**Lidar robot vacuum cleaner with mop**

**Who and why**
- For flats and small houses with hard floors, low carpet, pets and low furniture.
- It vacuums and wet-wipes in one pass and finds its way with a laser scanner.

**Business**
- 100,000 a year.
- Factory cost at most EUR 75, packed.

**Size and mass**
- Turns on the spot in a 400 mm gap, flexible bristles not counted.
- At most 110 mm high.
- At most 3.2 kg, empty.

**Performance**
- Cleans at 0.25 m/s or faster.
- Climbs a square step of 10 mm, fully loaded.
- Sealed suction of at least 2,000 Pa.
- Holds at least 350 ml of dust and 200 ml of water.
- Sweeps the floor at least 25 mm beyond its body, for skirtings and corners.
- Runs 1.5 h per charge at a mean 28 W, on our common 14.4 V supply.
- Maps walls all round, up to 6 m away. Narrow shadows are acceptable.

**Safety**
- Laser class 1 to IEC 60825-1.
- Stops at a stair edge.
- Notices contact anywhere on its front half.
- One hand switch cuts all drives.

**Must fit**
- Our existing charging dock: two spring contacts at 62 mm centres, working 8 to 12 mm above the floor, 19 to 24 V.

**Owner's care**
- Without tools: empty the dust, fill the water, wash the cloth, clear hair from the main brush.
- With a screwdriver: change the battery.

**Open**
- Layout, drives, materials, processes and suppliers.

# The design

## What the floor and the furniture ask

I plan for 2.8 kg empty and 0.35 kg of dust and water: 3.15 kg, or 30.9 N. Three cases set the sizes.

- **Step.** A 65 mm wheel meets the edge of a 10 mm step √(32.5² − 22.5²) = 23.5 mm ahead of its axle. If the two wheels carry everything, each needs 15.5 N × 0.0235 m = 0.36 N m.
- **Push.** With tyre friction of 0.8, the robot pushes with at most 30.9 × 0.8 = 25 N.
- **Bump.** At 0.3 m/s it carries ½ × 3.15 × 0.3² = 0.14 J. Over 4 mm of bumper travel that is 35 N on average, so hard stops must take it, not the return spring.

## Where everything goes

| Choice | Taken | Alternative | Why the alternative loses |
|---|---|---|---|
| Drive wheels | On the centre line, caster in the nose | Axle 60 mm further back | The nose would sweep 2 × (175 + 60) = 470 mm; the limit is 400 |
| Scanner | Small turret, body only 76 mm high | Slot all round under a full-width cover | The whole robot would be as high as the turret, 98 mm |
| Bin | Drawer to the rear | Lifts out of the top | It needs a hatch in the top, one more moulded piece against the EUR 75 aim |
| Wheel mounting | Sprung swing arms | Fixed axles | A wheel hangs free as soon as the belly, 10 mm up, rests on an edge |
| Wheel drive | Brushed motor, moulded spur gears | Metal planetary gearmotor | Dearer gears and housing, against the EUR 75 aim |

Bin, tank, pump and mop come out in one pull. Their load lies behind the axle, so the battery goes ahead of it. Two steel counterweights stand in the nose, each π/4 × (22² − 8.5²) × 24 mm³, about 60 g. With a full load and the mop off, I estimate 1.4 N on the caster. The weights give 2 × 0.06 × 9.81 × 120/124 = 1.1 N of that; without them the nose would barely stay down.

## Wheels that follow the floor

Each gear case is itself the swing arm. It pivots on the motor's axis, 55.8 mm from the axle, and drops 26°, or 55.8 × sin 26° = 24 mm. A 9.5 N spring on a 30 mm lever gives 9.5 × 30/55.8 = 5.1 N at the wheel. The robot's weight overcomes that on a level floor, so the arm rests on its upper stop and the body keeps its height.

Stages of 12:48, 12:48 and 12:45 give 60:1. The step's 0.36 N m is above the drive's rated 0.15 N m at the wheel but under its peak of 0.6 N m, so it may last only briefly. The axle runs in two 685 ball bearings.

## A main brush that lifts over a sill

The roller is 38 mm across and 146 mm long. Its deck swings from −1.5° to 7° about a pivot only 16 mm above the floor, and rides on two skids. The guard's nose is a 23.5° ramp ending at 10.5 mm, just above the belly, so a step lifts the deck instead of stopping it. A silicone sleeve joins the moving deck to the bin's bay.

A 385 motor drives the roller through 16:48 and 12:31, or 7.75:1. The rated 0.052 N m is 2.7 N at the blade tips.

| Other axis | Drive | Rated torque |
|---|---|---|
| Side brushes, 150 rpm | Geared motor each, 50:1 | 0.03 N m |
| Scanner, 360 rpm | 300-size motor, round belt 6:1 | 0.003 N m |
| Fan, 26,000 rpm | Brushless, 20 W, with driver | 0.005 N m |

## Scanner, bumper and edges

The beam leaves at 83.5 mm through a 9 mm slot. Three posts carry the cap. Each is 4.5 mm wide at beam height, about 7° seen from the axis, and may shade both the outgoing and the returning beam. Power passes through a pair of coils and data by light, so no cable crosses to the turning part.

The bumper slides on two pegs in V-shaped slots: 4 mm back and 3 mm to either side. Ribs pass hard blows to the edge of the deck.

The front stair sensors lead the caster's contact by 147 − 124 = 23 mm. Stopping at 4 m/s² takes 0.3²/8 = 11 mm.

With no sensor behind, it could back down a stair, so two more look down 43 mm behind the wheels' contact. By then the mop hangs free. I estimate it at 0.1 kg wet, 95 mm behind the axle: it takes 0.1 × 9.81 × 95/124 = 0.75 N of the caster's 1.4 N, and the nose would lift at about 0.65 m/s². So the controller backs up at 0.1 m/s at most, and brakes and pulls away again at 0.3 m/s². That stops it in 0.1²/0.6 = 17 mm.

## Making 100,000 a year

Moulds pay at this volume, and they let one piece do several jobs. They ask for even walls, 0.6° of draft and slides for side openings. One compound gear serves both wheels and the brush; one gear cover fits both arms.

| Pieces | Material | Process |
|---|---|---|
| Chassis, shell, cover, bumper, housings, deck, duct and its lid, wheels | ABS | Injection moulding |
| Turret guard, scanner base, turntable, hood | PC-ABS | Injection moulding |
| Bin and its lids, sensor window, board cover | PC | Injection moulding; tank lid welded |
| Gear cases and covers | PBT-GF30 | Injection moulding |
| Gears | Acetal against PA6 | Injection moulding |
| Caster fork, mop guides | Acetal | Injection moulding |
| Tyres | TPE | Moulded over the wheels |
| Plug, sleeve, grommet | Silicone | Compression moulding |
| Roller core | ABS | Extruded and sawn |
| Blades, flaps, seals, washers | EPDM, foam, felt | Die cutting |
| Axles, caster stem | Stainless 304 | Cold heading |
| Counterweights | Steel C10C | Cold forming, zinc plated |
| Coil springs; leaf spring | Stainless 304; 301 | Coiling; stamping |
| Charging pads; pulley | Brass | Stamping; turning |
| Cap disc | Aluminium 5052 | Blanking |
| Boards | FR4 | Etching and reflow |

Bought are the motors, fan, pump, battery, bearings, ranging head, coils, sensors, switches, filter, belt and screws.

## Cables and hoses

The main board lies across the nose. Looms to the rear pass over the battery and the brush motor, but the left rear stair sensor's runs under the duct; those to the arms and deck have spare loops. The pump gets its current through two spring contacts in the bay, so the bin has no cable to unplug. Silicone hoses run from a strainer in the tank to the pump and on to a spout over the mop's trough.

## Assembly and service

Arms, deck, scanner, bumper and bin are built first. Into the chassis go the caster, sensors and weights, then the deck and arms from above, wheel housings, fan, duct and board. The bin slides in. The top shell and bumper follow; their looms are plugged in through hatches, which the snap-on cover hides. Battery, roller, guard and side brushes go in from below.

## Check against the brief

| Target | Verdict |
|---|---|
| Turn in 400 mm | Met: 349 mm over the bumper's band |
| Height 110 mm | Met: 98 mm |
| Mass 3.2 kg | Met on the estimate of 2.8 kg |
| 0.25 m/s | Met: 88 rpm × π × 65 mm = 0.30 m/s |
| 10 mm step | Missed on tyre grip: the nose bevel takes 13 mm, the peak torque suffices, and the stair sensors' clips and the charging pads end flush with the 10 mm belly, as even 0.65 mm below it they would catch on the edge; but a wheel alone needs friction of about 1.0, not the 0.8 assumed, so lugs and run-up must help and a grippier TPE has to be tested, with the mop on: once the caster is up, the body dips 10 × 94/124 = 7.6 mm over the mop, which can rise only 5 mm and so takes load off the wheels; its posts must allow at least 7.6 mm and let it tilt, with room under the bin for its rear edge to rise 10 × 143/124 = 11.5 mm |
| 2,000 Pa | To be tested: the fan is rated 2,500 Pa, but leaks at the seals take a share |
| Dust 350 ml, water 200 ml | Met: about 440 and 280 ml |
| Sweep 25 mm outside | Not shown in motion: as drawn it is 104 + 92 − 170 = 26 mm when driving along a skirting, and about 64 mm diagonally ahead, but trailing and wear of the bristles can use up the 1 mm to spare, so the sweep has to be measured and the tufts lengthened if it falls short; the bristles must sweep at least 170 + 25 − 104 = 91 mm from their hub's axis, as at 60 mm the sweep would end about 6 mm inside the robot's widest point; they end at 92 mm, as the tyres meet the floor 101 mm behind the axis; to be tested where they pass under the front stair sensors and reach under the tyres, the deck's skids and the roller |
| 1.5 h at 28 W, 14.4 V | Met with a new battery: 14.4 × 3.2/28 = 1.6 h; an aged one will fall short once it holds under 1.5 × 28/14.4 = 2.9 Ah, so it needs larger cells, unless the buyer counts the time on a new pack only |
| Walls at 6 m | Met by the 8 m ranging head; shadows to be tested |
| Laser class 1 | Not shown yet: the head is ordered as class 1, and its maker's report to IEC 60825-1 must be in hand before release |
| Stair edge | To be tested both ways: forwards it stops in 11 mm of the front sensors' 23 mm lead, and in reverse in 17 mm of the rear sensors' 43 mm |
| Front contact | Missed at the turret, which senses nothing: its cap must give way to a push and trip a switch, on a mounting still to be worked out; to be tested on the bumper, which spans the front half |
| Hand switch | Met: the side rocker cuts all drives; as the dock could still feed the scanner's 5 V motor, the rocker also switches off a transistor in that feed |
| Dock | Position met: 62 mm centres, faces 10 mm up; charging from 19 to 24 V to be tested |
| Care without tools | Met: bin, plug, cloth and roller come out by hand |
| Battery | Met: two door screws and a plug |
| EUR 75 | Not costed; brushed motors, moulded gears and shared pieces serve it, but bought parts, moulding, assembly and packing have to be priced before release |
| Vacuum and wipe in one pass | Met as laid out: the 198 mm wide cloth trails the 146 mm roller |
| Low carpet | Not shown: the sprung mop presses on the pile and has no lift, so it needs one, or the buyer's word that it may be unclipped there; the drag of brush and skids is to be measured |

These weak spots remain:

- The turret stands above the bumper and has no contact switch; this stays open until its cap gives way and trips one.
- The small 46 mm impeller must spin fast, so noise needs a test.
- With a full tank and no mop, I estimate that the nose lifts above 1.4 m/s²; the controller limits acceleration to 1 m/s².
- Changing a wheel arm means opening the robot.
- The pump is welded in and is replaced with the bin.
- The side brushes' bristles flick past the deck's skids and the roller's ends on every turn, and the right one's pass close under the roller's gear case.

Two needs are still missed: contact at the turret and grip on the step. Both hold up release. So do the report on the laser's class, the costing and two trials: the side brushes' bristles at the front stair sensors, which must not take them for the floor, and at the tyres, skids and roller, and the rear stair sensors at a real stair, with a full tank and the mop on.

design.py (build123d, millimetres) builds the pieces and their assembly, and ends with product, the parts list, where each made piece names the folder of its shop programs. Its other words: bodies: what moves as one, the first standing still; joins: how the copies of a body hold; joints: a tree, each at 0 in the pose drawn; stops: copies that meet at the end of a range; couples: gears, screws, belts and cables; followers: pushed along until they touch; rolls: how it runs on the floor; springs: their two ends; cables: drawn only; order: each copy with the way it comes from, and how far; show: about six seconds of the product at work; along: threaded on before the wire is fixed; bends: pressed aside as the other moves; limbs: a latch, tab or flap that bends as part of its piece; yearly: how many are made in a year; spec: the ratings, loads, sizes and flows of such a product; drives: what moves each axis. Part 1 of 5:

FILE: design.py
"""Round lidar robot vacuum and mop. x is the robot's right, y is forward, the floor is z = 0."""

import functools
import math

from build123d import *


SIDES = (1, -1)  # right, left
WALL = 2
PLATE = 2.5  # floor, deck and cover
DRAFT = 0.6
SHUT_OFF = 3  # lean of an edge along which the halves of a mould shut on each other
CORNER, RIB_ROOT = WALL / 2, 0.7  # radii inside the corners of walls, and at the roots of ribs and small bosses
LEAD_IN = 0.35
BAND = 2.8  # the straight part of a moulded bearing seat

# Thread-forming screws for plastics, 2.9, 2.2 and 1.6
BIG_PILOT, BIG_CLEAR, BIG_BOSS = 2.3, 3.4, 6.4
SMALL_PILOT, SMALL_CLEAR, SMALL_BOSS, SMALL_SPOT = 1.75, 2.6, 5, 4.8
TINY_PILOT, TINY_BOSS = 1.25, 4

# Top shell and cover
BODY_R = 165
FLANK_Z, FLANK_END = 15, -5.5
RIM_R, RIM_Z, RIM_TOP = 161, 73.8, 75.4
DECK_Z = 72
CEILING = DECK_Z - PLATE
COVER_R, COVER_Z = 155, 76
COVER_HOOKS = [(122, -80), (144, 42), (38, 140)]  # on each side
BUTTON_X, BUTTON_Y, BUTTON_D, ISLAND_D = 9.7, 122, 13.6, 17.5
BUTTON_TRAVEL = 0.3
GRILLE_ANGLE, GRILLE_Z, GRILLE_PITCH, GRILLE_HOLE = -15.4, 51, 4.6, 1.6
GRILLE_COLUMNS = (3, 4, 5, 4, 5, 4, 5, 4, 3)
SWITCH_ANGLE, SWITCH_R, SWITCH_Z = -28, 159.5, 27.5
RECESS_W, RECESS_TOP, RECESS_STEP = 22, 37, 2
SKIRT_END = 13  # at the deck
LOUVRES, LOUVRE_Y, LOUVRE_Z, LOUVRE_PITCH, LOUVRE_W, LOUVRE_H = 12, -39, 58.5, 4.2, 2.4, 16  # exhaust slots in the left flank
HATCHES = [(30, 64, 96, 133), (20, 40, 96, 108)]  # on each side, under the cover and over the sockets
SPEAKER_WAY = (51.5, -31)  # the corner of the speaker's pair under the deck

# Lidar turret
TURRET_Y = 50
PLATEAU_R, PLATEAU_TOP_R, PLATEAU_Z, PLATEAU_BEAD = 52, 47.5, 79, 0.5
CAP_R, CAP_Z, CAP_TOP = 41, 88, 98
CAP_DISC_D, CAP_DISC_T = 79, 0.5
CAP_POST_R, CAP_POST_ANGLES = 37.5, (-36, 90, 216)
CAP_SCREW_Z = 77
SHELL_GATE = (0, TURRET_Y - CAP_R + 2)  # pip under the cap

# Lidar
LIDAR_Z = 62  # underside of its base
LIDAR_EARS = [(s * 22, TURRET_Y + t * 34) for s in SIDES for t in SIDES]
BELT_Z, BELT_D, BELT_CENTRES, PULLEY_D, TURNTABLE_D = 67.3, 2, 46, 10, 60
LIDAR_BEARING_Z, TURNTABLE_Z, ROTOR_R, ROTOR_TOP, BEAM_Z = 65.5, 75.5, 31.5, 91.5, 83.5
HOOD_SCREWS = [(-24, 6), (24, 6), (0, -25)]
HEAD_SCREWS = [(-14, -9), (14, -9)]
LENS_X = 10

# Bumper
BUMPER_R, BUMPER_Y, BUMPER_END, BUMPER_Z, BUMPER_WALL = 167.5, 4, 2.5, 19, 2.3
BUMPER_TRAVEL, BUMPER_SWAY = 4, 3  # rearward, and to either side
FLANGE_R, FLANGE_Y, SKIRT_R = 159, 1.5, 161.7
BAND_TOP, BAND_PROUD, BAND_START = 33, 2.8, 16
WALL_EYE_Y, WALL_EYE_Z, WALL_EYE_W, WALL_EYE_H = 38.5, 46, 16, 12
DOCK_EYE_Y, EYE_Z, EYE_D = 68, 51, 7
FRONT_EYES, HOMING_EYES = (-56, 0, 56), (12.5, -12.5)
WINDOW_X, WINDOW_Z, WINDOW_TOP, WINDOW_T = 125, 39, 63, 1.3
BUMPER_BOSS_R, BUMPER_BOSS_ANGLES, BUMP_SWITCH_ANGLE, BUMP_STOP_ANGLE = 158.3, (36, 62, 118, 144), 48, 82
BUMP_RIB_R, BUMP_SWITCH_R = RIM_R - 0.15, 152.6  # a rib meets the deck's edge as its switch's lever lies flat
STRIP_Z = 16
GUIDE_X, GUIDE_Y, GUIDE_D, GUIDE_WASHER = 50, 142, 6, (12, 3.2, 1)
LEAF_Y, LEAF_Z, LEAF_T, LEAF_W, LEAF_FLAT, LEAF_ARM, LEAF_ANGLE, LEAF_R = 154, 26, 0.5, 8, 10, 46, 10, 3
LEAF_SEAT_Y, LEAF_SEAT_Z = 145, 39

# Chassis
FLOOR_Z = 10
FLOOR_TOP = FLOOR_Z + PLATE
FLOOR_R, NOSE_R, TAIL_R, SILL_R = 153, 159, 163, 156
TOWER_Z = 58
TOWERS = [(s * x, y) for x, y in ((128, -56), (152.7, 0), (76, 126)) for s in SIDES]
BAY_X, BAY_Y = 117.3, -43
BATTERY_X, BATTERY_Y, BATTERY_L, BATTERY_W, BATTERY_TOP = 30, 72, 70, 38, 54  # four 18650 cells
PLUG_BAY, PACK_SOCKET_X, PACK_SOCKET_Y, PACK_SOCKET_Z, PACK_PLUG_Z = 12, 72, 80, 34, 24  # the pack's plug lies beside it, in a finger's reach
BATTERY_ENDS = (BATTERY_X - BATTERY_L / 2, BATTERY_X + BATTERY_L / 2 + PLUG_BAY)
DOOR_SCREWS = [(x - s * 6.5, BATTERY_Y) for x, s in zip(BATTERY_ENDS, SIDES)]
CASTER_Y, CASTER_TRAIL, CASTER_D, CASTER_HUB, CASTER_WELL_R, CASTER_WELL_Z = 130, 6, 22, 14, 19, 30
CHEEK_NOSE, CHEEK_FOOT_Z, CHEEK_RAMP = (10.3, FLOOR_Z + 0.5), 3.5, 40  # the fork's cheeks are ramps that lead a sill under the roller
WEIGHT_X, WEIGHT_Y, WEIGHT_D, WEIGHT_H, WEIGHT_BORE, WEIGHT_EDGE = 52.5, 120, 22, 24, 8.5, 0.5  # two counterweights keep the caster down when the tank is full
PAD_X, PAD_Y, PAD_W, PAD_L, PAD_T, PAD_SEAT_Z = 31, 130, 18, 20, 0.5, 18
PAD_SCREW_Y, PAD_LEDGE = PAD_Y - PAD_L / 2 - 6.5, 1.6
FORK_X, FORK_Y, CLIP_X, CLIP_Y = 60, 56, 72, -37.6  # guides of the looms that run to the rear
CLIFFS = [(s * x, y, s * turn) for x, y, turn in ((123.5, 84, -56), (26, 147, -9), (133, -43, 0)) for s in SIDES]  # the last two look behind the wheels
CLIFF_LEDGE = FLOOR_Z + 0.8  # their clips catch in recesses, so that nothing hangs below the belly
BOARD_Z, BOARD_T, BOARD_X, BOARD_REAR, BOARD_FRONT, BOARD_CORNER = 44, 1.6, 76, 96, 150, 34
BOARD_HOLE, BUTTON_BOARD_HOLE = 3.2, 2.7
BOARD_SCREWS = [(s * x, y) for x, y in ((68, 112), (11, 138)) for s in SIDES]
SOCKET_ROW, SOCKET_H = 100.6, 6
SOCKETS = {  # on the main board: x, y, pins
    "left side brush": (-70.5, SOCKET_ROW, 3), "left wheel": (-57, SOCKET_ROW, 7), "buttons": (-42.5, SOCKET_ROW, 4), "lidar": (-28.5, SOCKET_ROW, 6), "fan": (-14.5, SOCKET_ROW, 4), "rear cliff": (-4.5, SOCKET_ROW, 4),
    "roller": (3.5, SOCKET_ROW, 2), "bay": (14.5, SOCKET_ROW, 5), "rocker": (24.6, SOCKET_ROW, 2), "speaker": (31.6, SOCKET_ROW, 3), "battery": (42, SOCKET_ROW, 3),
    "right wheel": (57, SOCKET_ROW, 7), "right side brush": (70.5, SOCKET_ROW, 3), "dock": (42, 138.5, 2),
    **{f"{hand} {job}": (s * x, y, pins) for hand, s in zip(("right", "left"), SIDES) for job, x, y, pins in (("cliff", 55, 123, 4), ("bump", 42, 123, 2), ("bumper", 46, 130.5, 6))},
}
BUTTON_BOARD_Z, BUTTON_BOARD_SIZE = 63, (55, 22)
BUTTON_BOARD_SCREWS = [(s * 23, BUTTON_Y + y) for s, y in ((1, 0), (-1, 3))]

# Wheel modules
TRACK, WHEEL_D, WHEEL_W, RIM_D = 230, 65, 16, 57
AXLE_Z = WHEEL_D / 2
WHEEL_STAGES = [(0.5, 12, 48), (0.6, 12, 48), (0.8, 12, 45)]  # module, pinion, wheel
SHIFT, BACKLASH = 0.3, 0.14
WHEEL_AXES = [sum(m * (a + b) / 2 for m, a, b in WHEEL_STAGES[:k]) for k in range(4)]
ARM = WHEEL_AXES[-1]
ARM_X, ARM_DROP, ARM_CASE, ARM_NOSE_R, ARM_TAIL_R = 124, 26, 16, 14.4, 21.4
ARM_SCREWS = [(22.5, 15.2), (22.5, -15.2), (ARM + 22.6, 0)]
JOURNAL_D, TRUNNION_D, GEAR_PIN_D = 28, 8, 2
HOOK_H, SPRING_X, SPRING_D, ANCHOR_Y = 30, 130.5, 6, -18
WELL_IN, WELL_OUT, WELL_REAR, WELL_FRONT = 102.5, 146.7, -36.7, 73.8
HOUSING_TOP, HOUSING_TAIL_Y, HOUSING_TAIL_Z, HOUSING_HUMP_X, HOUSING_HUMP_D = 57, -24.5, 47.9, 126.4, WHEEL_D + 7
HOUSING_SCREWS = [(152.3, 22), (152.3, -20), (93, 74.8)]
HOUSING_EAR, COLLAR_D, COLLAR_H = 3.5, 5.2, 1.2  # collars round the last two screws locate the housing
DROP_SWITCH_X, DROP_SWITCH_Y = 140.8, 35.25  # at the arm's lower stop the lever lies flat

# Brush deck
ROLLER_Y, ROLLER_D, ROLLER_CORE_D, ROLLER_HALF, ROLLER_SQUARE = 15, 38, 20, 73, 6
ROLLER_Z = ROLLER_D / 2
DECK_X, DECK_FLOAT, DECK_DROOP, DECK_FOOT, TUNNEL_R = 83.5, 7, 1.5, 4.5, 20.3
DECK_PIVOT_Y, DECK_PIVOT_Z, DECK_PIVOT_D = -30, 16, 4.4  # so low that a push on the ramp lifts the deck, and drag cannot lock it
DECK_STOP_Y, DECK_STOP_Z = 35, 14
THROAT_X, THROAT_END, THROAT_TOP, CUFF = 38, -35, 41, 1.5
INLET_Z = (ROLLER_Z + THROAT_TOP) / 2
SLEEVE_Y, SLEEVE_FLANGE, SLEEVE_RIM = BAY_Y + 0.55, 0.7, 3
GUARD_HOOK_X, GUARD_BAR_X = 55, 26
RAMP_FOOT_Y, RAMP_NOSE_Y, RAMP_ANGLE = 26, 44.4, 23.5  # the guard's nose rises above the chassis's underside
SKID_X, SKID_W, SKID_Z = 77, 2.4, 0.2
BRUSH_STAGES = [(0.6, 16, 48), (0.8, 12, 31)]
BRUSH_AXES = [sum(m * (a + b) / 2 for m, a, b in BRUSH_STAGES[:k]) for k in range(3)]
BRUSH_LEAN, BRUSH_CASE = 130, 12.5
BRUSH_EARS = [(BRUSH_AXES[-1] - 12.6, s * 22.3) for s in SIDES]
BRUSH_SCREWS = [(5, 15.4), (5, -15.4), (-12.4, 0)]

# Side brushes
SIDE_X, SIDE_Y, SIDE_REACH, SIDE_ARMS = 104, 101, 92, 3  # 25 beyond the bumper's band, and short of the tyres' contact
SIDE_POSES = (60, 112)
SIDE_OFFSET, SIDE_EAR, SIDE_SEAT_Z = 9, 18.5, 17

# Fan and duct
FAN_X, FAN_Y, FAN_R, FAN_Z, FAN_TOP, FAN_EAR_Z = -52, 76, 29, 14.2, 38, 22
FAN_SCREWS = [(FAN_X + 33 * math.cos(math.radians(a)), FAN_Y + 33 * math.sin(math.radians(a))) for a in (-22, 175)]
FAN_OUTLET = (-83, -65, 47.5, 60)  # it blows upward
DUCT_X, DUCT_W, DUCT_Z, DUCT_TOP, DUCT_WALL, DUCT_R = -70, 40, 48.2, 67.5, 1.8, 162.3
DUCT_SCREWS, DUCT_RIBS = [(-45, -37.3), (-23, 50.5)], (-51.4, -39.6)

# Bin and tank
BIN_X, BIN_Z, BIN_SKIRT_Z, BIN_STEP_Z, BIN_TOP, LID_T = 117, 16, 14, 19, 65.7, 1.8
SKIRT_NOTCHES, SKIRT_NOTCH_W = (40, 108), 4
LATCH_W, LATCH_Z, LATCH_TOP, LATCH_TRAVEL = 36, 38, 59, 3
BIN_FRONT, BIN_LEAD_IN, PARTITION_Y, PUMP_WALL_X, BIN_TRAVEL = -45, 2.5, -112, 60, 125
OUTLET_Z, OUTLET_W, OUTLET_H = 55.4, 35, 10
LATCH_BACK, LATCH_HOOK_Y, LATCH_HOOK_T, LATCH_HOOK_TOP = -151, -162.1, 4.5, 69.3  # the hook rises 0.5 clear of the shell's band
DUST_LID_Z, HINGE_Y, HINGE_Z, HINGE_D = 63.7, PARTITION_Y + 2.7, 63.2, 4.5
CATCH_X, CATCH_Z, CATCH_W, CATCH_BARB, CATCH_RAMP = 25, 52.5, 12, 0.5, 35  # the dust lid's catch, which 7 N on the tab open
LID_TAB_W, LID_TAB_L = 30, 5
FILL_X, FILL_Y, FILL_D, FILL_TAB, TETHER, STUD_D = -48, -131, 16, 21, 30, 3
STRAINER_X, STRAINER_D, STRAINER_H = 42, 12, 9
HOSE_Y, HOSE_Z, HOSE_D, HOSE_NOTCH, NIPPLE_D = -128, 62.2, 3, 6, 2.8  # silicone hose 2 x 3
PUMP_X, PUMP_Y, DRIP_X, DRIP_Y = 90, -78, 72, -108
CONTACT_X, CONTACT_Z = 88, 57
BIN_GATE = (0, -98)  # pip under the floor

# Mop holder: it clips under the bin and floats on two springs
MOP_R, MOP_X, MOP_FRONT, MOP_Z, MOP_RIM, MOP_FLARE = 143, 102, -56.5, 3.2, 10.8, 30
MOP_RAMP_Y, MOP_RAMP = -68.5, 30
MOP_RISE, MOP_DROOP = 5, 1
MOP_POST_X, MOP_Y, MOP_POST_D, MOP_POST_TOP, MOP_BUSH_D, MOP_BUSH_TOP, MOP_SOCKET_TOP = 48, -94, 9.2, 29, 12.2, 28, 44
MOP_HOOK_X, MOP_HOOK_W, MOP_BARB, MOP_SCREW_X = 36.9, 7, 0.7, 24  # the hook catches on an edge at this x
MOP_POSTS, MOP_SCREWS = ([(s * x, MOP_Y) for s in SIDES] for x in (MOP_POST_X, MOP_SCREW_X))


# ---------------------------------------------------------------- outlines and features


def polar(r, angle, centre=(0, 0)):
    return centre[0] + r * math.cos(math.radians(angle)), centre[1] + r * math.sin(math.radians(angle))


def lean(height, draft=DRAFT):
    return abs(height) * math.tan(math.radians(draft))


def rect(x0, x1, y0, y1, r=0):
    with BuildSketch() as outline:
        with Locations(((x0 + x1) / 2, (y0 + y1) / 2)):
            RectangleRounded(abs(x1 - x0), abs(y1 - y0), r) if r else Rectangle(abs(x1 - x0), abs(y1 - y0))
    return outline.sketch


def discs(d, *centres):
    with BuildSketch() as outline:
        with Locations(*(centres or [(0, 0)])):
            Circle(d / 2)
    return outline.sketch


def poly(*corners):
    """A corner is (x, y), or (x, y, radius) if it is rounded."""
    with BuildSketch() as outline:
        Polygon(*[corner[:2] for corner in corners], align=None)
        for x, y, r in [corner for corner in corners if len(corner) == 3]:
            fillet(outline.vertices().sort_by_distance((x, y))[0], r)
    return outline.sketch


def slot(x, y, length, width, turn=0):
    with BuildSketch() as outline:
        with Locations((x, y)):
            SlotOverall(length, width, rotation=turn)
    return outline.sketch


def hull(*circles):
    """The outline round circles (x, r) that stand in a row on the x axis."""
    slopes = [math.degrees(math.acos((a[1] - b[1]) / (b[0] - a[0]))) for a, b in zip(circles, circles[1:])]
    with BuildSketch() as outline:
        with BuildLine():
            for k, (x, r) in enumerate(circles):
                before, after = ([180] + slopes)[k], (slopes + [0])[k]
                if k in (0, len(slopes)):
                    start = after if k == 0 else before
                    ThreePointArc(polar(r, start, (x, 0)), (x - r if k == 0 else x + r, 0), polar(r, -start, (x, 0)))
                for s in SIDES:
                    if 0 < k < len(slopes):
                        ThreePointArc(*(polar(r, s * a, (x, 0)) for a in (before, (before + after) / 2, after)))
                    if k < len(slopes):
                        Line(polar(r, s * after, (x, 0)), polar(circles[k + 1][1], s * after, (circles[k + 1][0], 0)))
        make_face()
    return outline.sketch


def notch(x, z, d, to, draft=1):
    """A round-ended notch about (x, z) that opens toward height `to`, with draft."""
    way, flare = math.copysign(1, to - z), d / 2 + lean(to - z, draft)
    with BuildSketch() as outline:
        with BuildLine():
            ThreePointArc((x - d / 2, z), (x, z - way * d / 2), (x + d / 2, z))
            Polyline((x + d / 2, z), (x + flare, to), (x - flare, to), (x - d / 2, z))
        make_face()
    return outline.sketch


def gap(x0, x1, z, to, draft=1):
    """A square notch from height z that opens toward height `to`, with draft."""
    return poly((x0, z), (x1, z), (x1 + lean(to - z, draft), to), (x0 - lean(to - z, draft), to))


def widened(outline, by):
    with BuildSketch() as wider:
        add(outline)
        offset(amount=by, kind=Kind.INTERSECTION)
    return wider.sketch


def eased(outline, r=CORNER):
    """The outline with its hollow corners rounded."""
    with BuildSketch() as smooth:
        add(widened(outline, r))
        offset(amount=-r)
    return smooth.sketch


def teeth(module, count, shift, turn=0):
    """Involute spur teeth, 20 degrees pressure angle; one tooth points along `turn`."""
    pressure, pitch = math.radians(20), module * count / 2
    base, root, tip = pitch * math.cos(pressure), pitch + module * (shift - 1.25), pitch + module * (shift + 1)
    involute = lambda a: math.tan(a) - a
    thick = module * (math.pi / 2 + 2 * shift * math.tan(pressure)) - BACKLASH / 2
    half = lambda r: math.degrees(thick / 2 / pitch + involute(pressure) - involute(math.acos(min(base / r, 1))))
    low, step = max(base, root), 360 / count
    with BuildSketch() as outline:
        with BuildLine() as tooth:
            for s in SIDES:
                ThreePointArc(*(polar(r, s * half(r)) for r in (low, (low + tip) / 2, tip)))
                if root < base:
                    Line(polar(root, s * half(root)), polar(base, s * half(base)))
            Line(polar(tip, -half(tip)), polar(tip, half(tip)))
            Line(polar(root, half(root)), polar(root, step - half(root)))
        make_face([edge.rotate(Axis.Z, turn + k * step) for k in range(count) for edge in tooth.edges()])
    return outline.sketch


def drawn(outline, z0, z1, draft=DRAFT, at=Plane.XY):
    """The outline at z0, extruded to z1 and narrowing by its draft; z runs square to the plane `at`."""
    solids = []
    for face in outline.faces():
        face, way = face if face.normal_at().Z > 0 else -face, (0, 0, abs(z1 - z0))
        solid = Solid.extrude_taper(face, way, draft) if draft else Solid.extrude(face, way)
        solids.append((solid if z1 > z0 else solid.mirror(Plane.XY)).moved(at.location * Pos(0, 0, z0)))
    return Part(solids)


def spun(*profile, centre=(0, 0), at=Plane.XY):
    """A profile of (radius, z), revolved about an upright axis."""
    return Solid.revolve(Plane.XZ * poly(*profile).face(), 360, Axis.Z).rotate(Axis.Z, -90).moved(at.location * Pos(*centre))


def lies_at(edge, z):
    return all(abs((edge @ t).Z - z) < 1e-3 for t in (0, 0.5, 1))


def sharp_edges(solid, hollow):
    """The edges at which its faces turn by more than 40 degrees: the hollow ones, or the others."""
    normals = {}
    for face in solid.faces():
        for edge in face.edges():
            normals.setdefault(edge, []).append(face.normal_at(edge @ 0.5))
    return [edge for edge, (a, *_, b) in ((edge, pair * 2) for edge, pair in normals.items())
            if a.get_angle(b) > 40 and solid.is_inside(edge @ 0.5 + (a - b) * 0.02) == hollow]


def rounded(body, mouth, r=CORNER):
    """A room or an outer body with its corners rounded, but for those of its open end at height `mouth`."""
    return Part([solid.fillet(r, [edge for edge in sharp_edges(solid, False) if not lies_at(edge, mouth)]) for solid in body.solids()])


def blunt(body, z, r):
    """The body with its edges at height z rounded."""
    return Part([solid.fillet(r, [edge for edge in solid.edges() if lies_at(edge, z)]) for solid in body.solids()])


def rooted(outline, z0, z1, r=CORNER, draft=DRAFT, at=Plane.XY):
    """Walls or posts from a face at z0 to z1, with a fillet round their roots that runs out just under that face."""
    way, solids = math.copysign(1, z1 - z0), []
    root = z0 - way * 0.02
    for face in outline.faces():
        whole = (drawn(face, root, z1, draft) + drawn(widened(face, r + 0.1), root, z0 - way * 0.2, 0)).solid()
        solids.append(whole.fillet(r, [edge for edge in sharp_edges(whole, True) if lies_at(edge, root)]).moved(at.location))
    return Part(solids)


def block(x0, x1, y0, y1, z0, z1):
    return drawn(rect(x0, x1, y0, y1), z0, z1, 0)


def pad(outline, z0, z1, draft=DRAFT, at=Plane.XY):
    add(drawn(outline, z0, z1, draft, at))


def pocket(outline, z0, z1, draft=DRAFT, at=Plane.XY):
    add(drawn(outline, z0, z1, draft, at), mode=Mode.SUBTRACT)


def remove(*solids):
    add(list(solids), mode=Mode.SUBTRACT)


def holes(d, centres, z0, z1, at=Plane.XY):
    pocket(discs(d, *centres), z0, z1, 0, at)


def seats(d, centres, mouth, floor, at=Plane.XY):
    """Bores with a lead-in at the mouth."""
    lead, r = math.copysign(LEAD_IN, floor - mouth), d / 2
    remove(*[spun((0, mouth), (r + LEAD_IN, mouth), (r, mouth + lead), (r, floor), (0, floor), centre=centre, at=at) for centre in centres])


def pegs(d, centres, root, tip, at=Plane.XY):
    """Round pegs with a lead-in at the tip."""
    lead, r = math.copysign(LEAD_IN, tip - root), d / 2
    add([spun((0, root), (r, root), (r, tip - lead), (r - LEAD_IN, tip), (0, tip), centre=centre, at=at) for centre in centres])


def bearing_seat(d, centre, mouth, floor):
    """A bore with a lead-in and draft, which fits in a straight band at its floor."""
    way, r = math.copysign(1, floor - mouth), d / 2
    flare = r + lean(abs(floor - mouth) - BAND, 1.2)
    remove(spun((0, mouth), (flare + LEAD_IN, mouth), (flare, mouth + way * LEAD_IN), (r, floor - way * BAND), (r, floor), (0, floor), centre=centre))


def spigot(d, root, tip):
    """A bearing's spigot with a lead-in and draft, which fits in a straight band at its root."""
    way, r = math.copysign(1, tip - root), d / 2
    slim = r - lean(abs(tip - root) - BAND, 1.2)
    add(spun((0, root), (r, root), (r, root + way * BAND), (slim, tip - way * LEAD_IN), (slim - LEAD_IN, tip), (0, tip)))


def pilots(d, centres, mouth, floor):
    """Drafted pilot holes, d across where the screw bites."""
    pocket(discs(d + 2 * lean(BAND), *centres), mouth, floor)


def bosses(d, pilot, centres, root, top, deep=None, r=0):
    """Screw bosses from root to top, d across at the top, with their pilot holes; r rounds their roots."""
    outline = discs(d + 2 * lean(top - root), *centres)
    add(rooted(outline, root, top, r) if r else drawn(outline, root, top))
    pilots(pilot, centres, top, top - math.copysign(deep or abs(top - root), top - root))


def upright(r, angle, z=0, centre=(0, 0)):
    """A plane that faces outward at that radius and angle, with its y axis up."""
    return Plane((*polar(r, angle, centre), z), x_dir=(*polar(1, angle + 90), 0), z_dir=(*polar(1, angle), 0))


def both_sides(points):
    return [(s * x, y) for s in SIDES for x, y in points]


ALONG_X = Plane.YZ  # outlines in y and z, extruded along x
ALONG_Y = Plane((0, 0, 0), x_dir=(-1, 0, 0), z_dir=(0, 1, 0))  # outlines in -x and z, extruded along y
TURRET, BUMPER_CENTRE = (0, TURRET_Y), (0, BUMPER_Y)
CAP_POSTS = [polar(CAP_POST_R, a, TURRET) for a in CAP_POST_ANGLES]
BUMPER_BOSSES = [polar(BUMPER_BOSS_R, a, BUMPER_CENTRE) for a in BUMPER_BOSS_ANGLES]
GUIDES = both_sides([(GUIDE_X, GUIDE_Y)])
WEIGHTS, WEIGHT_TOP = both_sides([(WEIGHT_X, WEIGHT_Y)]), FLOOR_TOP + WEIGHT_H
SWITCH_PANEL = upright(SWITCH_R, SWITCH_ANGLE, SWITCH_Z)
SPEAKER_SEAT = upright(161.3, GRILLE_ANGLE, GRILLE_Z)
ARM_FRAME = {s: Plane((s * ARM_X, ARM, AXLE_Z), x_dir=(0, -1, 0), z_dir=(s, 0, 0)) for s in SIDES}
BRUSH_FRAME = Plane((DECK_X, *polar(BRUSH_AXES[-1], BRUSH_LEAN, (ROLLER_Y, ROLLER_Z))), x_dir=(0, *polar(-1, BRUSH_LEAN)), z_dir=(1, 0, 0))
SIDE_FRAME = {s: Location((s * SIDE_X, SIDE_Y, 0), (0, 0, 90 - s * 45)) for s in SIDES}
SIDE_SCREWS = [tuple((SIDE_FRAME[s] * Pos(-SIDE_OFFSET, t * SIDE_EAR)).position)[:2] for s in SIDES for t in SIDES]
CLIFF_PLACES = [Location((x, y, 0), (0, 0, turn)) for x, y, turn in CLIFFS]
MICRO_L, MICRO_T, MICRO_PITCH, MICRO_PEG, MICRO_HINGE, MICRO_SWING = 12.8, 5.8, 6.5, 1.85, (-5.4, 5.15), 13.5  # D2F-L: flat, its lever is at 5.3, the lowest point at which it may trip
BUMP_SWITCH_Z = CEILING - 3.5 - MICRO_T
BUMP_SWITCHES = [Location((*polar(BUMP_SWITCH_R, a, BUMPER_CENTRE), BUMP_SWITCH_Z), (0, 0, a - 90)) * Pos(0, 0, MICRO_T / 2) * Rot(0, 90 + s * 90, 0) * Pos(-3, 0, -MICRO_T / 2)
                 for s, a in ((1, BUMP_SWITCH_ANGLE), (-1, 180 - BUMP_SWITCH_ANGLE))]
DROP_SWITCHES = [Pos(s * DROP_SWITCH_X, DROP_SWITCH_Y, HOUSING_TOP + MICRO_T / 2) * Rot(0, 90 + s * 90, 0) * Pos(0, 0, -MICRO_T / 2) for s in SIDES]


def switch_holes(places, *ends):
    """A microswitch has a peg in the hole at its lever's hinge (-1), and a screw in the other (1)."""
    return [tuple((place * Pos(s * MICRO_PITCH / 2, 0)).position)[:2] for place in places for s in ends]


# ---------------------------------------------------------------- top shell, cover, turret, buttons


def grille_holes():
    """A slide draws them along x."""
    y, across = polar(BODY_R, GRILLE_ANGLE)[1], GRILLE_PITCH / 2 * math.cos(math.radians(GRILLE_ANGLE))
    centres = [(y + (k - 4) * across, GRILLE_Z + (j - (n - 1) / 2) * GRILLE_PITCH) for k, n in enumerate(GRILLE_COLUMNS) for j in range(n)]
    return drawn(discs(GRILLE_HOLE, *centres), 140, 200, 0, ALONG_X) & drawn(discs(80), 0.8, 60, 0, SPEAKER_SEAT)


def louvre_slots():
    slots = [drawn(slot(LOUVRE_Y + (k - (LOUVRES - 1) / 2) * LOUVRE_PITCH, LOUVRE_Z, LOUVRE_H, LOUVRE_W, 90), -140, -200, 0, ALONG_X).solid() for k in range(LOUVRES)]
    return Part(slots) - drawn(discs(2 * RIM_R), 0, DECK_Z, 0)


def bay_mouth():
    """The opening for the bin, which a slide draws to the rear."""
    x, y = BIN_X + 1, -110
    sides = poly(*[(s * (x + lean(back, SHUT_OFF)), y - back) for s in SIDES for back in (70, 0)[::s]])
    return drawn(sides, FLANK_Z - 1, BIN_TOP + LID_T + 0.5) - drawn(discs(2 * RIM_R + 2), 0, DECK_Z, 0)


def switch_recess():
    """Its edges lean, as the mould shuts along them"""
    half, top = RECESS_W / 2 - 0.4, RECESS_TOP - SWITCH_Z
    return drawn(gap(-half, half, top, -20, SHUT_OFF) + gap(-RECESS_W / 2 - RECESS_STEP + 0.2, 0, 0, -20, SHUT_OFF), 0, 10, 0, SWITCH_PANEL)


def behind_skirt_ends(y):
    """All from y to the leaning ends of the shell's two skirts."""
    return drawn(poly((y, 0), (SKIRT_END - lean(DECK_Z, SHUT_OFF), 0), (SKIRT_END, DECK_Z), (y, DECK_Z)), -200, 200, 0, ALONG_X)


def make_top_shell():
    with BuildPart() as shell:
        inside = BODY_R - 2.3
        add(spun((0, CEILING), (inside, CEILING), (inside + 0.6, FLANK_Z), (BODY_R + 0.7, FLANK_Z), (BODY_R + 0.15, 66), (BODY_R - 0.15, RIM_Z),
                 (RIM_R + 0.6, RIM_TOP), (RIM_R + 0.1, RIM_TOP), (RIM_R, DECK_Z), (0, DECK_Z)))
        # skirts close the gaps at the bumper's ends
        link = spun((SKIRT_R - 2.5, DECK_Z), (SKIRT_R - 2, BUMPER_Z), (TAIL_R + 1, BUMPER_Z), (TAIL_R + 1, DECK_Z))
        add(link & drawn(rect(-200, 200, FLANK_END - 3, SKIRT_END), DECK_Z, BUMPER_Z) & behind_skirt_ends(-20))
        within = spun((0, BUMPER_Z), (SKIRT_R + 0.05, BUMPER_Z), (SKIRT_R - 0.5, DECK_Z), (0, DECK_Z)) & behind_skirt_ends(-20)
        remove(drawn(rect(-200, 200, FLANK_END - 0.3, 200), RIM_TOP + 1, 0) - within - drawn(discs(2 * RIM_R - 0.4), CEILING, DECK_Z, 0))  # the bumper's half
        remove(bay_mouth(), switch_recess())
        # lidar plateau
        bead = [(PLATEAU_TOP_R - u, PLATEAU_Z + z) for u, z in ((0, 0), (0.2, PLATEAU_BEAD), (1, PLATEAU_BEAD), (1.2, 0))]
        add(spun((0, DECK_Z), (PLATEAU_R, DECK_Z), (PLATEAU_R - 0.1, COVER_Z), *bead, (0, PLATEAU_Z), centre=TURRET))
        under = PLATEAU_Z - PLATE
        remove(spun((0, 60), (PLATEAU_R - 2, 60), (PLATEAU_R - 2.3, COVER_Z - 1.4), (PLATEAU_TOP_R - 0.7, under), (ROTOR_R + 1.5, under), (ROTOR_R + 1.5, 90), (0, 90), centre=TURRET))
        for a in CAP_POST_ANGLES:
            pocket(rect(30, 45.5, -5.5, 5.5, 1), PLATEAU_Z, PLATEAU_Z - 1, 0, Plane(Location(TURRET, a)))
            pad(rect(ROTOR_R + 2, PLATEAU_R - 2, -8, 8), under + 0.2, under - 1.2, 0, Plane(Location(TURRET, a)))  # keeps the wall whole under each post
        pad(discs(5.4, SHELL_GATE), PLATEAU_Z, PLATEAU_Z + PLATEAU_BEAD, 10)
        pad(discs(8.5, *CAP_POSTS), PLATEAU_Z - 1, PLATEAU_Z, 20)
        holes(SMALL_CLEAR, CAP_POSTS, under, PLATEAU_Z)
        holes(SMALL_SPOT, CAP_POSTS, under - 2, CAP_SCREW_Z)
        # under the deck
        holes(PULLEY_RIM + 3, [(0, TURRET_Y - BELT_CENTRES)], CEILING, CEILING + 1.3)  # room over the lidar's pulley
        for s in SIDES:
            remove(Part() + [drawn(rect(s * x0, s * x1, y0, y1, 3), CEILING, DECK_Z, 0) for x0, x1, y0, y1 in HATCHES] - drawn(discs(2 * PLATEAU_R + 4, TURRET), CEILING, DECK_Z, 0))
        x, y = SPEAKER_WAY
        for at, turn in (((x, 70), 90), ((x, y + 15), 90), ((x + 55, y), 0)):  # the speaker's pair is taped between these lugs
            pad(rect(-3, 3, 1.5, 2.7) + rect(-3, 3, -1.5, -2.7), CEILING, CEILING - 2.8, 0, Plane(Location(at, turn)))
        bosses(BIG_BOSS, BIG_PILOT, TOWERS, CEILING, TOWER_Z)
        bosses(SMALL_BOSS, SMALL_PILOT, LIDAR_EARS, under, LIDAR_Z + WALL)
        bosses(SMALL_BOSS, SMALL_PILOT, BUTTON_BOARD_SCREWS, CEILING, BUTTON_BOARD_Z + BOARD_T, 6)
        holes(6, both_sides([(BUTTON_X, BUTTON_Y)]), CEILING, DECK_Z)
        for x, y in COVER_HOOKS:
            for s in SIDES:
                pocket(rect(s * (x - 3), s * x, y - 4.5, y + 4.5), CEILING, DECK_Z, 0)
                pad(rect(s * x, s * (x + 1.6), y - 4.5, y + 4.5), CEILING, CEILING - 2.8)  # ledge for the cover's hook
        for s in SIDES:
            pad(rect(s * 75, s * 76.4, -138, -46), CEILING, BIN_TOP + LID_T + 0.5, 0)  # runners over the bin
        seat = BUMP_SWITCH_Z + MICRO_T
        pad(discs(TINY_BOSS, *switch_holes(BUMP_SWITCHES, *SIDES)), CEILING, seat)
        pegs(MICRO_PEG, switch_holes(BUMP_SWITCHES, -1), seat, seat - 3)
        pilots(TINY_PILOT, switch_holes(BUMP_SWITCHES, 1), seat, seat + 4.8)
        rails = Plane(Rot(0, 0, GRILLE_ANGLE))
        for s in SIDES:  # the speaker's rim slides into these grooves
            pad(rect(157.6, inside + 0.2, s * 12.6, s * 16.2), CEILING, GRILLE_Z - 6, at=rails)
            pocket(rect(159.9, 161.5, s * 11, s * 14.35), GRILLE_Z - 6, GRILLE_Z + 6, at=rails)
        remove(grille_holes(), louvre_slots())
    return shell.part


def cover_barbs(s):
    """The room over the barbs of one side's hooks, which a slide forms."""
    return Part([block(s * (x - 0.1), s * 200, y - 4.5, y + 4.5, CEILING - 2.9, COVER_Z - PLATE).solid() for x, y in COVER_HOOKS])


def make_top_cover():
    under = COVER_Z - PLATE
    with BuildPart() as cover:
        add(spun((0, under), (COVER_R - 2, under), (COVER_R - 1.9, DECK_Z), (COVER_R + 0.1, DECK_Z), (COVER_R, COVER_Z), (0, COVER_Z)))
        fillet(cover.edges().group_by(Axis.Z)[-1].filter_by(GeomType.CIRCLE), 1.2)
        for r in (108, 138):  # ribs that lie on the deck
            add(spun((r, under), (r + 1.2, under), (r + 1.2, DECK_Z), (r, DECK_Z)))
        holes(2 * PLATEAU_R + 0.5, [TURRET], DECK_Z, COVER_Z)
        pocket(slot(0, BUTTON_Y, 2 * BUTTON_X + ISLAND_D + 0.4, ISLAND_D + 0.4), under, COVER_Z, 0)
        catch = CEILING - 2.9
        for x, y in COVER_HOOKS:
            for s in SIDES:
                pocket(rect(s * (x - 3), s * 152, y - 6, y + 6) & discs(2 * COVER_R - 8), DECK_Z, under, 0)
                hook = poly(*[(-s * (x + u), z) for u, z in ((-1.4, under), (-0.1, under), (-0.1, catch), (0.4, catch), (0.4, catch - 0.5), (-0.4, catch - 2.2), (-1.2, catch - 2.2))])
                add(drawn(hook, y - 5, y + 5, 0, ALONG_Y) & drawn(rect(-160, 160, y - 3.5, y + 3.5), under, 60))
        remove(cover_barbs(1), cover_barbs(-1))
    return cover.part


def make_turret_guard():
    seat = CAP_TOP - CAP_DISC_T
    with BuildPart() as guard:
        add(spun((0, seat), (CAP_DISC_D / 2 + 0.15, seat), (CAP_DISC_D / 2 + 0.15, CAP_TOP), (CAP_R - 0.6, CAP_TOP), (CAP_R, CAP_TOP - 0.6), (CAP_R + 0.15, CAP_Z),
                 (CAP_R - 1.7, CAP_Z), (CAP_R - 1.9, seat - WALL, CORNER), (0, seat - WALL)))
        pillars = [polar(CAP_POST_R, a) for a in CAP_POST_ANGLES]
        # each post is flared inside the rim, and its screw runs up through its free length as a steel core
        add(rooted(discs(6.6, *pillars), seat - WALL, CAP_Z, draft=7) & drawn(discs(2 * CAP_R - 1), seat, CAP_Z, 0))
        bosses(4.4, SMALL_PILOT, pillars, seat - WALL, PLATEAU_Z, 12.5)
        pocket(discs(2.8, *pillars), seat, PLATEAU_Z + 12.5)
    return guard.part


def make_cap_disc():
    with BuildPart() as disc:
        with BuildSketch():
            Circle(CAP_DISC_D / 2)
        extrude(amount=CAP_DISC_T)
    return disc.part


BUTTON_FLANGE = (72.75, 73.75)  # clear of deck and bezel, so that the switch alone sets the stroke
TACT_TOP = BUTTON_BOARD_Z + BOARD_T + 5


def make_button_bezel():
    with BuildPart() as bezel:
        pad(slot(0, 0, 2 * BUTTON_X + ISLAND_D + 5, ISLAND_D + 5), DECK_Z, COVER_Z - PLATE - 0.05, 0)
        pad(slot(0, 0, 2 * BUTTON_X + ISLAND_D, ISLAND_D), DECK_Z, COVER_Z + 0.3)
        pocket(slot(0, 0, 2 * BUTTON_X + 15.4, 15.4), DECK_Z, BUTTON_FLANGE[1] + 0.35, 0)
        pocket(discs(BUTTON_D + 0.5, *both_sides([(BUTTON_X, 0)])), DECK_Z, COVER_Z + 1)
    return bezel.part


def make_button():
    r, (low, high), top = BUTTON_D / 2, BUTTON_FLANGE, COVER_Z + 0.3
    with BuildPart() as button:
        add(spun((0, TACT_TOP), (1.4, TACT_TOP), (1.5, 74), (r - 1.4, 74), (r - 1.3, low), (r + 0.7, low), (r + 0.7, high), (r, high), (r, top), (0, top)))
        pocket(rect(r + 0.2, r + 2, -5, 5), low, high, 0)  # a flat keeps the gate's stub off the bezel
        with Locations((0, 0, top + 22 - 0.9)):
            Sphere(22, mode=Mode.SUBTRACT)  # finger dish
    return button.part


# ---------------------------------------------------------------- bumper


def bumper_outer(z):
    return BUMPER_R + lean((RIM_Z + BAND_TOP) / 2 - z) * (1 if z < (RIM_Z + BAND_TOP) / 2 else -1)


def bumper_skin(depth, z0=BAND_TOP, z1=RIM_Z):
    """All that lies deeper than `depth` under the bumper's upper face."""
    return spun((0, z0), (bumper_outer(z0) - depth, z0), (bumper_outer(z1) - depth, z1), (0, z1), centre=BUMPER_CENTRE)


def side_eyes(s):
    """Openings in one end of the bumper: a dock receiver's, and on the right the wall sensor's."""
    eyes = [drawn(discs(EYE_D, (DOCK_EYE_Y, EYE_Z)), s * 146, s * 200, 0, ALONG_X).solid()]
    return Part(eyes + [drawn(slot(WALL_EYE_Y, WALL_EYE_Z, WALL_EYE_W, WALL_EYE_H), 156, 200, 0, ALONG_X).solid()] * (s > 0))


def window_seat():
    recess = drawn(rect(-WINDOW_X - 1.4, WINDOW_X + 1.4, WINDOW_Z - 1.4, WINDOW_TOP + 1.4), 200, 60, at=ALONG_Y) - bumper_skin(WINDOW_T)
    return recess + drawn(discs(EYE_D, *[(x, EYE_Z) for x in FRONT_EYES + HOMING_EYES]), 152, 200, 0, ALONG_Y)


def mid_wall():
    """All that lies inside the middle of the bumper's wall."""
    band = bumper_outer(BAND_TOP) + BAND_PROUD
    return spun((0, BUMPER_Z), (band - 1.6, BUMPER_Z), (band - 1.6, BAND_TOP - 1.5), (bumper_outer(BAND_TOP) - 1.8, BAND_TOP + 0.8), (bumper_outer(RIM_Z) - 1.8, RIM_Z - 0.6),
                (0, RIM_Z - 0.6), centre=BUMPER_CENTRE)


def boss_rooms():
    """The room between the bumper's bosses and its top flange, which a slide forms from behind."""
    return Part([block(x - math.copysign(3, x), x * 1.07 + math.copysign(1, x), 60, 200, BUMPER_Z + 7, DECK_Z + 0.4).solid() for x, _ in BUMPER_BOSSES]) & mid_wall()


def behind_bumper():
    """All behind the bumper's two ends, which the same slide forms."""
    return drawn(rect(-BUMPER_R - 4, BUMPER_R + 4, -200, BUMPER_END + 0.4), RIM_TOP + 1, BUMPER_Z)


def make_bumper():
    low, high, lip = bumper_outer(BUMPER_Z), bumper_outer(RIM_Z), RIM_R + 1
    band = bumper_outer(BAND_TOP) + BAND_PROUD
    with BuildPart() as bumper:
        add(spun((low - BUMPER_WALL, BUMPER_Z), (low, BUMPER_Z), (high, RIM_Z), (lip, RIM_TOP + 0.6), (lip - 0.1, RIM_Z - 0.1), (COVER_R, RIM_Z - 0.1),
                 (COVER_R, DECK_Z + 0.4), (high - BUMPER_WALL, DECK_Z + 0.4), centre=BUMPER_CENTRE))
        holes(2 * FLANGE_R, [(0, FLANGE_Y)], DECK_Z, RIM_Z)  # clear of the cover, whichever way it is pushed
        raised = spun((low - 1, BUMPER_Z), (band + 0.2, BUMPER_Z), (band, BAND_TOP - 1), (band - BAND_PROUD, BAND_TOP + 1), (low - 1, BAND_TOP + 1), centre=BUMPER_CENTRE)
        add(raised & drawn(rect(-200, 200, BAND_START, 200), BUMPER_Z, 40, 3))
        hollow = spun((150, BUMPER_Z), (band - 2.7, BUMPER_Z), (band - 2.9, BAND_TOP - 2), (band - 5.5, BAND_TOP + 0.4), (150, BAND_TOP + 0.4), centre=BUMPER_CENTRE)
        remove(hollow & drawn(rect(-200, 200, BAND_START + WALL, 200), BUMPER_Z, 40, 3))
        remove(behind_bumper())
        # ribs that press the switches, ribs that take a kick on the deck's edge, and bosses for the strip
        ribs = Part([drawn(rect(r, 171, -1.1, 1.1), RIM_Z, foot, at=Plane(Location(BUMPER_CENTRE, a))).solid()
                     for r, angle, foot in ((BUMP_RIB_R, BUMP_SWITCH_ANGLE, BUMPER_Z), (RIM_R - 0.1, BUMP_STOP_ANGLE, BAND_TOP + 3)) for a in (angle, 180 - angle)])
        add(ribs & mid_wall())
        for a in BUMPER_BOSS_ANGLES:
            pad(rect(BUMPER_BOSS_R, band - 1, -1, 1), BUMPER_Z + 7, BUMPER_Z, at=Plane(Location(BUMPER_CENTRE, a)))
        pad(discs(SMALL_BOSS + 0.2, *BUMPER_BOSSES), BUMPER_Z + 7, STRIP_Z + WALL)
        pilots(SMALL_PILOT, BUMPER_BOSSES, STRIP_Z + WALL, BUMPER_Z + 7)
        remove(side_eyes(1), side_eyes(-1), window_seat())
    return bumper.part


def window_sector():
    """What lies between the window's ends, which lean as the mould shuts along them."""
    end = math.degrees(math.acos(WINDOW_X / BUMPER_R))
    return drawn(poly(BUMPER_CENTRE, polar(300, end, BUMPER_CENTRE), polar(300, 180 - end, BUMPER_CENTRE)), WINDOW_Z - 0.3, WINDOW_TOP + 0.3, SHUT_OFF)


def make_sensor_window():
    with BuildPart() as window:
        add(bumper_skin(0))
        remove(bumper_skin(WINDOW_T))
        add(window_sector(), mode=Mode.INTERSECT)
    return window.part


def guide_slot():
    """A V that centres the bumper on its post, and lets a blow from the side push it across and back."""
    with BuildSketch() as outline:
        Polygon((0, 0), (BUMPER_SWAY, BUMPER_SWAY), (BUMPER_SWAY, BUMPER_TRAVEL), (-BUMPER_SWAY, BUMPER_TRAVEL), (-BUMPER_SWAY, BUMPER_SWAY), align=None)
        offset(amount=GUIDE_D / 2)
    return outline.sketch


def make_bumper_strip():
    with BuildPart() as strip:
        with BuildSketch(Plane.XY.offset(STRIP_Z)):
            with Locations(BUMPER_CENTRE):
                Circle(BUMPER_R + 1.5)
                Circle(155, mode=Mode.SUBTRACT)
            Polygon(BUMPER_CENTRE, polar(250, 31, BUMPER_CENTRE), (0, 300), polar(250, 149, BUMPER_CENTRE), align=None, mode=Mode.INTERSECT)
            with Locations(*[(x, y + 7) for x, y in GUIDES]):
                RectangleRounded(2 * BUMPER_SWAY + 12.4, 26, 6)
            with Locations(*BUMPER_BOSSES):
                Circle(4.2)
            with Locations(*GUIDES):
                add(guide_slot(), mode=Mode.SUBTRACT)
            with Locations(*BUMPER_BOSSES):
                Circle(SMALL_CLEAR / 2, mode=Mode.SUBTRACT)
        extrude(amount=WALL)
    return strip.part


def bent_strip(start, heading, runs, t, r):
    """The section of a bent strip of thickness t: runs are lengths along its middle, with a turn (left is +) between each two."""
    with BuildSketch() as section:
        with BuildLine():
            at = start
            beside = lambda p, s: polar(s * t / 2, heading + 90, p)
            Line(beside(at, 1), beside(at, -1))
            for k, run in enumerate(runs):
                if k % 2 == 0:
                    end = polar(run, heading, at)
                    for s in SIDES:
                        Line(beside(at, s), beside(end, s))
                    at = end
                else:
                    way = math.copysign(90, run)
                    centre = polar(r + t / 2, heading + way, at)
                    for radius in (r, r + t):
                        ThreePointArc(*(polar(radius, heading - way + run * f, centre) for f in (0, 0.5, 1)))
                    at, heading = polar(r + t / 2, heading - way + run, centre), heading + run
            Line(beside(at, 1), beside(at, -1))
        make_face()
    return section.sketch


LEAF_TAB_W, LEAF_TAB_L = 9, 12
LEAF_NECK = LEAF_SEAT_Z - LEAF_R - LEAF_Z


def make_leaf_spring():
    with BuildPart() as leaf:
        pad(bent_strip((0, 0), 0, (LEAF_FLAT, LEAF_ANGLE, LEAF_ARM), LEAF_T, LEAF_R), -LEAF_W / 2, LEAF_W / 2, 0)
        mirror(about=Plane.YZ)
        pad(bent_strip((0, 0), 90, (LEAF_NECK, 90, LEAF_TAB_L), LEAF_T, LEAF_R), -LEAF_TAB_W / 2, LEAF_TAB_W / 2, 0, ALONG_X)
        holes(BIG_CLEAR, [(0, LEAF_SEAT_Y - LEAF_Y)], LEAF_NECK, LEAF_NECK + 5)
    return leaf.part


# ---------------------------------------------------------------- chassis


def bay_ports():
    """The dirt inlet with a flat seat for its sleeve, and the socket for the pump's contacts, in the bay's front wall."""
    inlet = lambda by, r: rect(-THROAT_X - by, THROAT_X + by, ROLLER_Z - by, THROAT_TOP + by, r)
    ports = drawn(inlet(CUFF, 2) + rect(-CONTACT_X - 10, -CONTACT_X + 10, CONTACT_Z - 4, CONTACT_Z + 4), BAY_Y + 3.5, -200, 0, ALONG_Y)
    return ports + drawn(inlet(CUFF + SLEEVE_RIM + 0.2, 5.2), SLEEVE_Y, -200, 0, ALONG_Y)


def switch_cutout():
    """For a rocker switch 15 x 10.5; a slide draws it along x, so it is wider by its slant through the panel."""
    y, across = SWITCH_PANEL.origin.Y, math.cos(math.radians(SWITCH_ANGLE))
    return block(120, 200, y - 4.25 * across, y + 5.1 * across, SWITCH_Z - 6.85, SWITCH_Z + 6.85) & drawn(discs(90), -2.1, 80, 0, SWITCH_PANEL)

def posts(centres, top, deep=9, collar=0):
    """Tall screw posts, cored from beneath the floor."""
    add(rooted(discs(7.6 + 2 * lean(top - FLOOR_TOP), *centres), FLOOR_TOP, top))
    if collar:
        pegs(COLLAR_D, centres, top, top + collar)
    pocket(discs(4 + 2 * lean(top - deep - FLOOR_Z), *centres), FLOOR_Z, top - deep)
    pilots(BIG_PILOT, centres, top + collar, top - deep)


def well_outline(s, inset):
    """A wheel's well; its outer corners are rounder, to clear the bumper."""
    rear, front = WELL_REAR + inset, WELL_FRONT - inset
    return rect(s * (WELL_IN + inset), s * (WELL_OUT - 10), rear, front, 3.6 - inset) + rect(s * (WELL_IN + 10), s * (WELL_OUT - inset), rear, front, 5.2 - inset)


def door_outline(by):
    (x0, x1), y, half = BATTERY_ENDS, BATTERY_Y, BATTERY_W / 2 + 3.2
    return rect(x0 - 10.5 - by, x1 + 3.2 + by, y - half - by, y + half + by, 3 + by) + rect(x1 - 5, x1 + 10.5 + by, y - 5 - by, y + 5 + by, 3 + by)


def under_rim():
    """All under the bevel round the floor."""
    edge = FLANK_Z + 0.4 * (FLANK_Z - FLOOR_Z) / (TAIL_R - FLOOR_R)
    return spun((FLOOR_R, FLOOR_Z), (FLOOR_R, 0), (260, 0), (260, edge), (TAIL_R + 0.4, edge))
